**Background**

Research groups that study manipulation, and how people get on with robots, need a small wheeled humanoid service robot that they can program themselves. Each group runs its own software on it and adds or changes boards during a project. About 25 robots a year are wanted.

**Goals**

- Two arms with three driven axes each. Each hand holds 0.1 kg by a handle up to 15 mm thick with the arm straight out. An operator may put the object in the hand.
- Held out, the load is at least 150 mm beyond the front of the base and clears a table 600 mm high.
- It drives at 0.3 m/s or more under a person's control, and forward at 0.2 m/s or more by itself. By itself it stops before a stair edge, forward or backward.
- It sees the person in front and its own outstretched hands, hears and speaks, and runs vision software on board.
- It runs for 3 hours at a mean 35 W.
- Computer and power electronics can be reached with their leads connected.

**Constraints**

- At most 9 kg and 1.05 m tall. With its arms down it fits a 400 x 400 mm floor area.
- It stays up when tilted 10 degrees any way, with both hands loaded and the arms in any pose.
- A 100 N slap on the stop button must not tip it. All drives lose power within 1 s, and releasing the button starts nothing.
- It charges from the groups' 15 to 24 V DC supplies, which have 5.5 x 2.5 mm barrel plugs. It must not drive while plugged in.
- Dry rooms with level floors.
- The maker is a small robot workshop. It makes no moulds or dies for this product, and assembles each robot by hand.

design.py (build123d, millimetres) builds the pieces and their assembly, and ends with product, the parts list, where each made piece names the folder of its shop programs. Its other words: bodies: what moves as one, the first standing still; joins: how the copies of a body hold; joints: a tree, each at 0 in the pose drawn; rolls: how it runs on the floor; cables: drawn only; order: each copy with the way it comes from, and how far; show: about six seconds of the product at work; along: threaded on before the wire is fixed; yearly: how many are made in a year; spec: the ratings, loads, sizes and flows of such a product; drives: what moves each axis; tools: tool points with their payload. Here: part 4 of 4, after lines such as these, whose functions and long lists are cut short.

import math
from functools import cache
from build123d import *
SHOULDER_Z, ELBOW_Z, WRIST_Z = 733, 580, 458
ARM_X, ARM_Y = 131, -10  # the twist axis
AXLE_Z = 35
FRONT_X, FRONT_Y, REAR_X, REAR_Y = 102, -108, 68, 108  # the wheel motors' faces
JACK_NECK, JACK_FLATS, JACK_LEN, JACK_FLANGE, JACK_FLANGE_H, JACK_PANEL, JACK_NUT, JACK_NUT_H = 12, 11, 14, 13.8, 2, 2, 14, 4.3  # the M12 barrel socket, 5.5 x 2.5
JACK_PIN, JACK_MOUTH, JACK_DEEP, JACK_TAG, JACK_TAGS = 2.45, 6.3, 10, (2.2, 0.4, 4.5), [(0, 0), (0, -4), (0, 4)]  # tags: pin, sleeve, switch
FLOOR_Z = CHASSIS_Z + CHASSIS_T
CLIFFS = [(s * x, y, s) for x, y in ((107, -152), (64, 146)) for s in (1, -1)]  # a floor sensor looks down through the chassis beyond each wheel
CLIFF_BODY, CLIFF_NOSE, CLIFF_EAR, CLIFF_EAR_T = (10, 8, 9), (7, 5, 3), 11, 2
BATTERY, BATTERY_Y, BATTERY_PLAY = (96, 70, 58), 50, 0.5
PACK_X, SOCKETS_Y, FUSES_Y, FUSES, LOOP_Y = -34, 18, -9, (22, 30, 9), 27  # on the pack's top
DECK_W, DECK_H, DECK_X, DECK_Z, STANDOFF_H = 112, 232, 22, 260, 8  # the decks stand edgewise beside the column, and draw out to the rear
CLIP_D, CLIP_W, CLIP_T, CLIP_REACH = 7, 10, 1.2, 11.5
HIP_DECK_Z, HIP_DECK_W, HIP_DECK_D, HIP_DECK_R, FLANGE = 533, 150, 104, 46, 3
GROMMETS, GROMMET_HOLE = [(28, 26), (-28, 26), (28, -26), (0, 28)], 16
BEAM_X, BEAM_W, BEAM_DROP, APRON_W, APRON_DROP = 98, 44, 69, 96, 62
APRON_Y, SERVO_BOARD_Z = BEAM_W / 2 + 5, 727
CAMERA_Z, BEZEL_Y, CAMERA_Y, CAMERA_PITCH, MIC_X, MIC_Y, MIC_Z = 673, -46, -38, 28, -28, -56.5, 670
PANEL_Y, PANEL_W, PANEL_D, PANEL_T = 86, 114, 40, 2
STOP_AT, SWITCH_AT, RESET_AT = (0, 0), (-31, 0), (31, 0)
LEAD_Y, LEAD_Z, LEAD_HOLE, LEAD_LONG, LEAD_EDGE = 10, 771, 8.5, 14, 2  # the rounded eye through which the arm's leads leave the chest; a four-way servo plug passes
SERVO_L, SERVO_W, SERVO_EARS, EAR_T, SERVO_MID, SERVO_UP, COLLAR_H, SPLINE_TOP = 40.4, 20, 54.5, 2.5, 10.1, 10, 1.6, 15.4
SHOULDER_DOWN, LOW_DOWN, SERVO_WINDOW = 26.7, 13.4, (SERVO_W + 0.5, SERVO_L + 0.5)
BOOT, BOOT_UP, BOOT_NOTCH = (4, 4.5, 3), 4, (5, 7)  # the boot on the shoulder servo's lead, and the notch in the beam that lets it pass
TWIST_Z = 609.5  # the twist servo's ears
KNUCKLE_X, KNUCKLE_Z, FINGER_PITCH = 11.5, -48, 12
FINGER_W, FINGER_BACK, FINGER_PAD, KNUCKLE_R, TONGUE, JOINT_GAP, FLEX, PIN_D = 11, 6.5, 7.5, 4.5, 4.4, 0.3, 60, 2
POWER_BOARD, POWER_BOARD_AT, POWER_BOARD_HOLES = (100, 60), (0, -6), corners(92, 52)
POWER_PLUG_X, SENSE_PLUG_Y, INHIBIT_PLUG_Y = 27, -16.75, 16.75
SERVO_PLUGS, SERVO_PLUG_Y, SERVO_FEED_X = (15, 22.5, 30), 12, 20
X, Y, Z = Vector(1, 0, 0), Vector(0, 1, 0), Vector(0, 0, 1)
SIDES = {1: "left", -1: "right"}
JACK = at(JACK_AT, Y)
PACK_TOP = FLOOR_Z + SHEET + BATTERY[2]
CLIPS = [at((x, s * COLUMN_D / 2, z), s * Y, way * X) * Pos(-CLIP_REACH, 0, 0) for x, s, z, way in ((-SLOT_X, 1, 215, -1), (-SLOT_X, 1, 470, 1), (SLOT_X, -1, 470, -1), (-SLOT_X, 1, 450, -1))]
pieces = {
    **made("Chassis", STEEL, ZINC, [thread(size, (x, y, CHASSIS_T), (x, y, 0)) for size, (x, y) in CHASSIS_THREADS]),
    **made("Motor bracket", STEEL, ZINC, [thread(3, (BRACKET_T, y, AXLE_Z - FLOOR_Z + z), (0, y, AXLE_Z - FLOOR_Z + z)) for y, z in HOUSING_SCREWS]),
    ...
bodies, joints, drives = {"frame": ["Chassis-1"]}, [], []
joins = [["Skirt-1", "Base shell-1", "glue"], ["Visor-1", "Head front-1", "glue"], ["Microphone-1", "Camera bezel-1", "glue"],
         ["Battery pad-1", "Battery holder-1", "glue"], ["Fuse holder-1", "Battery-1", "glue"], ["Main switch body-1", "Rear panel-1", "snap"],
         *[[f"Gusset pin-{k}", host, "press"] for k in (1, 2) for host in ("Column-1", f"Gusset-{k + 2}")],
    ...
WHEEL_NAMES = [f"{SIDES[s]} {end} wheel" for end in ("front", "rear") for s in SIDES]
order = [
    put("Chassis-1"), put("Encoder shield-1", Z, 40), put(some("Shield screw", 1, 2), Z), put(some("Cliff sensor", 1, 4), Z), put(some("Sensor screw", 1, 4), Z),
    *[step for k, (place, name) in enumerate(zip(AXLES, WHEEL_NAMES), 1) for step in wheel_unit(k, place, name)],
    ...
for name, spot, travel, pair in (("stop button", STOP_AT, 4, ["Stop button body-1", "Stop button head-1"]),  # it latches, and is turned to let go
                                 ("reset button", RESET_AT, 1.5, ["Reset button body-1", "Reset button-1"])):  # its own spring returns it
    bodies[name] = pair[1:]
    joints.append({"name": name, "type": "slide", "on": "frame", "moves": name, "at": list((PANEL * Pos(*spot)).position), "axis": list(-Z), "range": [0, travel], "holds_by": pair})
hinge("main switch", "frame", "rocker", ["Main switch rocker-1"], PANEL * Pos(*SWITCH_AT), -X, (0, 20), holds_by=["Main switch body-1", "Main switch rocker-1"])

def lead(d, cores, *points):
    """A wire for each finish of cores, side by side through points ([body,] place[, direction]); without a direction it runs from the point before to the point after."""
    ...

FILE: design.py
def arm_leads(s):
    """The leads of one arm's three servos. Two hang in a loop inside the chest, which pays out as the shoulder turns."""
    upper, elbow, plug_z = f"{SIDES[s]} upper arm", f"{SIDES[s]} elbow bracket", SERVO_BOARD_Z + SERVO_PLUG_Y

    def down_the_arm(plug, y):
        return [((s * plug, 43, plug_z), Y), (s * (plug + 8), 51 + y, plug_z + 6 + 2 * y), (s * 54, 42 + y, 747 + y), ((s * 68, 34 + y, 722), -Z), ((s * 76, 31 + y, 707), s * X),
                ((s * 84, 29 + y, 722), Z), ((s * 84, 28 + y, 755), Z), (s * 90, 17 + y, LEAD_Z - 1), ((s * 102, LEAD_Y + y, LEAD_Z), (s, -0.1, 0)), (s * 111, 7 + y, 765),
                (upper, (s * 118, y, 754), (s * 0.6, 0, -0.8)), (upper, (s * 126, y, 743.3), (s * 0.6, 0, -0.8)), (upper, (s * 132, y, 712)),
                (upper, (s * 138.5, y - 4, 680)), (upper, (s * 139, y + 2, 655))]

    return [
        lead(1.1, SERVO_CORES, ((s * SERVO_PLUGS[2], 43, plug_z), Y), (s * 38, 50, plug_z), (s * 53, 36, 738), (s * 59, 17, 748), (s * 68, 5, 755.5),
             ((s * (BEAM_X + BOOT_UP - SHOULDER_DOWN), 0, SHOULDER_Z + (SERVO_L + 2 * BOOT[0]) / 2 - SERVO_MID), -Z)),
        lead(1.1, SERVO_CORES, *down_the_arm(SERVO_PLUGS[1], -1.4), (upper, (s * 134, 13, 638)), (upper, (s * 126, 24, 627.5), (0, 0.3, -1)),
             (upper, (s * ARM_X, 18.8, TWIST_Z + LOW_DOWN - 4), -Y)),
        lead(1.1, SERVO_CORES, *down_the_arm(SERVO_PLUGS[0], 1.4), (upper, (s * 135, 30, 639)), (upper, (s * 131, 39, 620), -Z),
             (elbow, (s * 122, 36, 575), -Z), (elbow, (s * 125, 34, 559)), (elbow, (s * 136, 39, 560)), (elbow, (s * 139.9, 39, 573), Z), (elbow, (s * 139.9, 30, ELBOW_Z), -Y),
             (elbow, (s * 139.9, 18.8, ELBOW_Z), -Y)),
    ]


def through_clip(k, off=0):
    x, y, z = CLIPS[k].position
    return [((x + off, y + math.copysign(CLIP_D / 2 + CLIP_T, y), z + dz), Z) for dz in (-CLIP_W / 2, CLIP_W / 2)]


def through_grommet(k, off=0):
    return (GROMMETS[k][0] + off, GROMMETS[k][1], HIP_DECK_Z), Z


# Supply rails, and what hangs on them:
# - Battery, 11.1 V 12.5 Ah: plus runs through the 25 A fuse on the pack and the main switch to the power board, minus goes there directly (14 AWG).
# - Charging, 15 to 24 V: the socket feeds only the charger, which blocks the way back, reads the pack's thermistor and gives 12.6 V 3 A through the 5 A fuse on the pack.
#   The socket's switch lies in the holding relay's coil return: a plug in it acts as a stop, and no reset brings the drives on until it is out.
# - 5 V 5 A, from the logic converter, which stays on: the computer, and by USB the controller, the camera with its microphone and the amplifier with its speaker.
#   The controller feeds and reads the tilt sensor and the four floor sensors, each by a lead of its own. It brakes when a floor sensor loses the floor, 44 ahead of a front
#   axle or 38 behind a rear one, and backs off at a jolt or at 2 degrees of sudden tilt, an eighth of what tips the robot with both arms out. Driving by itself it keeps to
#   0.25 m/s forward and 0.2 back, and changes its speed by 1 m/s2 at most, so it stops in 34 and 22.
# - Drive rail, 11.1 V 20 A, behind the power board's 30 A relay. Only the reset button brings it on, and the stop button's NC contact holds it, so freeing the
#   stop starts nothing. The sense lead tells the controller of a stop: it brakes the wheels over 0.4 s, the relay cuts all ten drives after 0.5 s, and the controller
#   drops its commands until new ones come.
#   - Two dual motor drivers (16 AWG), one an axle: each feeds two wheel motors at 2.5 A and reads their encoders through six-core leads; a signal lead joins each to the controller.
#   - 7.4 V 15 A, from the servo converter (14 AWG), to the servo board: two shoulder servos at 3 A, four twist and elbow servos at 2 A, and the eye board at 40 mA.
#     The fourth core of each servo's lead returns its potentiometer. Over the two-wire bus the controller sets the pulses and reads every angle and current.
#     The board itself cuts an arm off when a servo's mean current passes 1.5 A (shoulder) or 0.9 A, 0.6 s into a stall; behind that, each plug's resettable fuse trips below stall.
#     An arm wakes limp, without pulses. Its first pulses are the angles that it is found at; at 20 degrees a second it then turns an inward twist back and goes to its park pose.
# The charging, switch, stop, sense, sensor, 5 V, USB, bus, signal and motor leads are jacketed, with all their cores inside. Each lead ends in a plug or a lug, which is left out
# The frame is tied to minus at one place, a screw of the power board. No drive has a brake, and there is no fan: air rises from the chassis slots to the gap round the hip.
# Leads from deck to deck pass behind the column, and those that leave a deck hang in a loop, so both decks draw out with their plugs in. Only the pack's own leads lie in its way out.
RED, DARK, GREY, YELLOW = ["red plastic"], ["black plastic"], ["grey plastic"], ["yellow plastic"]
PAIR, SERVO_CORES = RED + DARK, ["#3a2018 plastic", "#a82418 plastic", "#d8661c plastic", *DARK]
FUSE_Z, BREAKOUT = PACK_TOP + FUSES[2] / 2, ((4, 56, 632), Y)
PIN_TAG, SLEEVE_TAG, SWITCH_TAG = [(tuple((JACK * Pos(x, y, -JACK_LEN - JACK_TAG[2])).position), -Y) for x, y in JACK_TAGS]
CHARGE_FORK, SWITCH_FORK, INHIBIT_Z = ((38, 91, 60), X), ((10, 91, 56), -X), DECK_Z + POWER_BOARD_AT[1] + INHIBIT_PLUG_Y
CLIFF_TOPS = [((x, y, FLOOR_Z + CLIFF_BODY[2]), Z) for x, y, _ in CLIFFS]
harness = [
    # pack to fuses, plus to the main switch and on to the power board, and minus
    *[lead(d, RED, ((PACK_X + x, BATTERY_Y + SOCKETS_Y - 4, FUSE_Z), -Y), ((PACK_X + x, BATTERY_Y + FUSES_Y + FUSES[1] / 2, FUSE_Z), -Y)) for d, x in ((3.2, -5), (2, 5))],
    lead(3.2, RED, ((PACK_X - 5, 26, FUSE_Z), -Y), ((PACK_X - 5, 15, 93), Z), ((-26, 17, 106), X), ((-14, 17, 106), X), ((0, 15, 121), Z), ((0, 15, 146), Z), *through_clip(0, -1.5),
         ((0, 14.7, 400), Z), *through_clip(3, 1.7), ((3.2, 17, 485), Z), through_grommet(3, 1.7), (-12, 22, 564), (-24, 26, 596), (-26, 42, 626), ((-28, 67, 636), Y), ((-31, 82.5, 649), Z)),
    lead(3.2, RED, ((-31, 89.5, 649), -Z), ((-35, 72, 633), -Y), (-32, 42, 622), (-29, 24, 594), (-16, 21, 560), (through_grommet(3, -1.7)[0], -Z), ((-0.2, 17, 485), -Z),
         *[(spot, -Z) for spot, _ in through_clip(3, -1.7)[::-1]], (-18, 18, 420), (-38, -10, 412), (-52, -30, 388), (-57, -14, 345), (-50, -6, 314), ((-35, -3.6, 288), -Z), ((-35, -3.6, 276), -Z)),
    lead(3.2, DARK, ((PACK_X - 5, BATTERY_Y + SOCKETS_Y, PACK_TOP + FUSES[2] - 1), Z), (-42, 46, 108), (-46, 12, 112), (-64, 2, 132), ((-68, 4, 165), Z), ((-68, 8, 210), Z), ((-67, 3.6, 286), Z), ((-51, 3.6, 302), X),
         ((-35, 3.6, 286), -Z), ((-35, 3.6, 276), -Z)),
    # charging socket to charger, and its switch to the power board; charger to the 5 A fuse, and to the pack's minus and thermistor
    lead(1.6, RED, PIN_TAG, CHARGE_FORK), lead(1.6, DARK, SLEEVE_TAG, CHARGE_FORK), lead(1.2, YELLOW, SWITCH_TAG, SWITCH_FORK), lead(1.2, YELLOW, SLEEVE_TAG, SWITCH_FORK),
    lead(3, DARK, CHARGE_FORK, ((55, 80, 63), (0.1, -1, 0.3)), (56, 58, 80), (59, 30, 112), ((66, 24, 150), Z), ((67, 24, 230), Z), ((56, 27, 274), Z), ((46, 32, 287), (-1, 0.5, 0)), ((36.6, 37, 278), -Z)),
    lead(2.4, YELLOW, SWITCH_FORK, ((-40, 90.5, 56), -X), (-56, 76, 58), (-57, 50, 66), (-62, 26, 100), ((-67, 23, 150), Z), ((-66, 26, 225), Z), (-56, 44, 262), ((-43, 55, INHIBIT_Z), X),
         ((-34.5, 46, INHIBIT_Z), -Y)),
    lead(2, RED, ((36.6, 25, 234), -Z), (41, 20, 208), (49, 14, 160), (38, 19, 112), ((0, 21, 91), -X), ((-21, 17, 84), -X), ((PACK_X + 5, 26, FUSE_Z), Y)),
    lead(3, DARK, ((36.6, 30, 234), -Z), (43, 26, 198), (50, 20, 160), (46, 22, 112), (12, 50, 100), (-16, 65, 100), ((PACK_X + 5, BATTERY_Y + SOCKETS_Y, PACK_TOP + FUSES[2] - 1), -Z)),
    # stop and reset buttons, and the sense lead
    lead(3, YELLOW, ((-34.5, 46, 254), Y), ((-34.5, 50, 254), Y), ((-35, 59.5, 265), Z), (-48, 50, 340), (-68, 26, 405), (-66, 2, 455), (-38, 18, 496), through_grommet(1, -3), (-36, 26, 575), (-34, 26, 612), (-16, 32, 632), BREAKOUT),
    *[lead(1.4, YELLOW, BREAKOUT, ((s * 4.4, 72, 632), Y), ((s * 4.4, 79.3, 640), Z)) for s in SIDES],
    *[lead(1.4, YELLOW, BREAKOUT, (18 + s, 76, 634), ((RESET_AT[0] + s * 2.5, PANEL_Y + RESET_AT[1], 651), Z)) for s in SIDES],
    lead(2.4, GREY, ((-34.5, 46, 237), Y), ((-34.5, 50, 237), Y), ((-24, 59.5, 237), X), ((26, 59.5, 237), X), (45, 46, 243), (48, 20, 247), (50, 1, 246.3), ((40.1, -6, 246.3), -X)),
    # power board to drivers and converters, 7.4 V to the servo board, 5 V to the computer
    *[lead(2.4, PAIR, ((-34, s * POWER_PLUG_X, 230), -Z), ((-36, s * POWER_PLUG_X, 194), -Z)) for s in SIDES],
    *[lead(2.8, PAIR, ((-34.5, s * POWER_PLUG_X, 278), Z), ((-36, s * POWER_PLUG_X, 315), Z)) for s in SIDES],
    lead(2.8, PAIR, ((-36, 27, 369), Z), (-48, 16, 396), (-60, -14, 412), (-48, -30, 434), (-30, -6, 442), *through_clip(1), through_grommet(1, 1.6), (-28, 12, 600), (-6, 24, 656),
         ((SERVO_FEED_X, 39, 695), Z), ((SERVO_FEED_X, 39, 711), Z)),
    lead(3.6, DARK, ((-36, -27, 369), Z), ((-29, -8, 387), Y), ((-28, 16, 387), Y), ((0, 36, 387), X), ((28, 16, 387), -Y), ((29, -10, 387), -Y), ((37, -30, 366), -Z)),
    # wheel motors, front and rear, which keep out of the battery's way, and the drivers' signals
    lead(3, GREY, ((FRONT_X - 61.5, FRONT_Y, AXLE_Z + 15), (0, 0.5, 1)), (52, -60, 70), (54, -28, 80), (26, -17, 104), (0, -38, 110), (-34, -42, 106), ((-58, -22, 136), Z), ((-41.6, -20, 154), X)),
    lead(3, GREY, ((61.5 - FRONT_X, FRONT_Y, AXLE_Z + 15), (0, 0.5, 1)), (-24, -64, 72), (-14, -34, 76), (-40, -18, 82), (-62, -28, 104), ((-56, -36, 138), Z), ((-41.6, -34, 154), X)),
    lead(3, GREY, ((REAR_X - 61.5, REAR_Y, AXLE_Z + 15), Z), ((-10, 96, 67), (-1, -0.3, 0)), (-48, 90, 66), (-55, 60, 78), (-55, 27, 112), ((-56, 20, 140), Z), ((-41.6, 20, 154), X)),
    lead(3, GREY, ((61.5 - REAR_X, REAR_Y, AXLE_Z + 15), Z), ((-22, 102, 65), (-1, -0.2, 0.1)), (-51, 93, 63), (-61, 65, 72), (-63, 42, 106), ((-56, 34, 140), Z), ((-41.6, 34, 154), X)),
    lead(3, GREY, ((-40.1, 6.5, 172), -X), (-53, 16, 180), (-47, 44, 198), ((-24, 59.5, 203), X), ((26, 59.5, 203), X), (45, 46, 209), (46, 22, 226), (54, -18, 240), ((40.1, -30, 246.3), -X)),
    lead(3, GREY, ((-40.1, -6.5, 172), -X), (-56, 4, 184), (-48, 42, 204), ((-24, 59.5, 209), X), ((26, 59.5, 209), X), (45, 46, 215), (46, 22, 232), (53, -6, 242), ((40.1, -18, 246.3), -X)),
    # floor sensors, front and rear, and the tilt sensor, to the controller
    lead(2.4, GREY, CLIFF_TOPS[0], (96, -143, 38), (74, -127, 46), (62, -105, 56), (64, -44, 62), (66, -10, 84), (69, -14, 116), (61, -34, 142), (53, -42, 166), ((40.1, -46.1, 176), -X)),
    lead(2.4, GREY, CLIFF_TOPS[1], (-96, -143, 38), (-74, -127, 46), (-60, -105, 56), (-40, -52, 58), (-10, -30, 60), (30, -26, 76), (44, -42, 104), (48, -48, 150), (52, -48, 177), ((40.1, -46.1, 186), -X)),
    lead(2.4, GREY, CLIFF_TOPS[2], (63, 137, 43), (62, 116, 54), (62, 88, 56), (63, 56, 66), (65, 22, 100), (63, 8, 140), (54, 4, 168), ((40.1, 2.1, 176), -X)),
    lead(2.4, GREY, CLIFF_TOPS[3], (-62, 137, 43), (-58, 114, 53), (-50, 96, 50), ((-34, 91, 46), X), ((36, 91, 46), X), (56, 80, 48), (58, 50, 60), (60, 14, 96), (58, 1, 140), (55, -1, 174), ((40.1, 2.1, 186), -X)),
    lead(2.4, GREY, ((37.6, -24, 265.5), X), (50, -32, 257), ((40.1, -39, 246.3), -X)),
    # USB to controller, camera and amplifier; there is room for a straight plug of 45 under the controller, and of 30 over the amplifier
    lead(3.5, GREY, ((43, 4, 366), Z), ((51.5, -4, 378), (1, -1, 0)), ((60, -12, 366), -Z), ((60, -22, 110), -Z), ((48.5, -27, 97), (-2, -1, 0)), ((37.1, -32, 110), Z), ((37.1, -32, 147.2), Z)),
    lead(3.5, DARK, ((36, 4, 366), Z), (43, 2, 398), (60, -22, 412), (52, -44, 430), (28, -32, 442), *through_clip(2, -1.6), through_grommet(2, -2), (12, -28, 615), ((0, -34, CAMERA_Z - 19), Z)),
    lead(3, DARK, ((43, 21, 366), Z), ((51.5, 27, 377), (3, 2, 0)), ((60, 33, 366), -Z), ((55, 37, 248), -Z), ((44, 39, 229), (-1, 0, -0.2)), ((33.6, 39, 219), -Z), ((33.6, 39, 189), -Z)),
    # speaker, two-wire bus with its ground, eyes and microphone
    lead(1.2, PAIR, ((36, 35, 147), -Z), ((43, 35, 140), X), ((51, 35, 149), Z), ((57, 36, 200), Z), (60, 40, 290), (57, 43, 350), (60, 42, 386), (70, 21, 416), (64, -2, 456), (35, 19, 492), through_grommet(0),
         (14, 24, 562), ((2, 36, 572.5), Y), ((2, 43, 572.5), Y)),
    lead(3, GREY, ((40.1, -46.1, 215), X), ((55, -43, 232), Z), (58, -40, 340), (40, -24, 420), *through_clip(2, 1.8), through_grommet(2, 2), (33, -8, 600), (24, 18, 640), (-6, 16, 672),
         ((-SERVO_FEED_X, 39, 700), Z), ((-SERVO_FEED_X, 39, 709), Z)),
    lead(1.2, PAIR, ((0, 39, 745), Z), ((0, 39, 760), Z), ((0, 26, 773), -Y), ((0, 11, 788), Z), (0, 4, 825), ((0, -17, 858), Z), ((0, -18, 869), Z)),
    lead(0.8, PAIR, ((MIC_X, MIC_Y + 2.7, MIC_Z), Y), ((MIC_X, -42, MIC_Z), Y), ((-18, -34.5, CAMERA_Z - 5), X)),
    *arm_leads(1), *arm_leads(-1),
]
cables = [wire for wires in harness for wire in wires]

product = {
    "name": "Wheeled humanoid service robot", "yearly": 25,
    "pieces": pieces, "bodies": bodies, "joins": joins, "joints": joints, "drives": drives, "cables": cables, "order": order,
    "rolls": {"along": [0, -1, 0], "wheels": [[name, f"Tyre-{k}"] for k, name in enumerate(WHEEL_NAMES, 1)]},
    # the fingers are set by hand round a handle of 15 at most, such as that of a bag or a sign
    "tools": [{"on": f"{side.title()} palm-1", "at": [s * (ARM_X + KNUCKLE_X - FINGER_PAD), ARM_Y, WRIST_Z + KNUCKLE_Z], "payload_kg": 0.1} for s, side in SIDES.items()],
    "show": [
        {"move": {"roll": 180, "right shoulder": 55, "right elbow": 60}, "seconds": 1.5},
        {"move": {"right shoulder": 95, "right elbow": 85, "right twist": 40}, "seconds": 1},
        {"move": {"right twist": -40}, "seconds": 1},
        {"move": {"right shoulder": 40, "right elbow": 60, "right twist": -20, "left shoulder": 40, "left elbow": 60, "left twist": -20}, "seconds": 1.2},
        {"move": {"right twist": 30, "left twist": 30}, "seconds": 0.8},
        {"move": {"roll": 0, **{f"{side} {joint}": 0 for side in SIDES.values() for joint in ("shoulder", "twist", "elbow")}}, "seconds": 1.5}],
    "spec": {"size": [None, None, 915], "grams": 7800, "volts": 11.1, "watts": 35, "run_hours": 3},
}
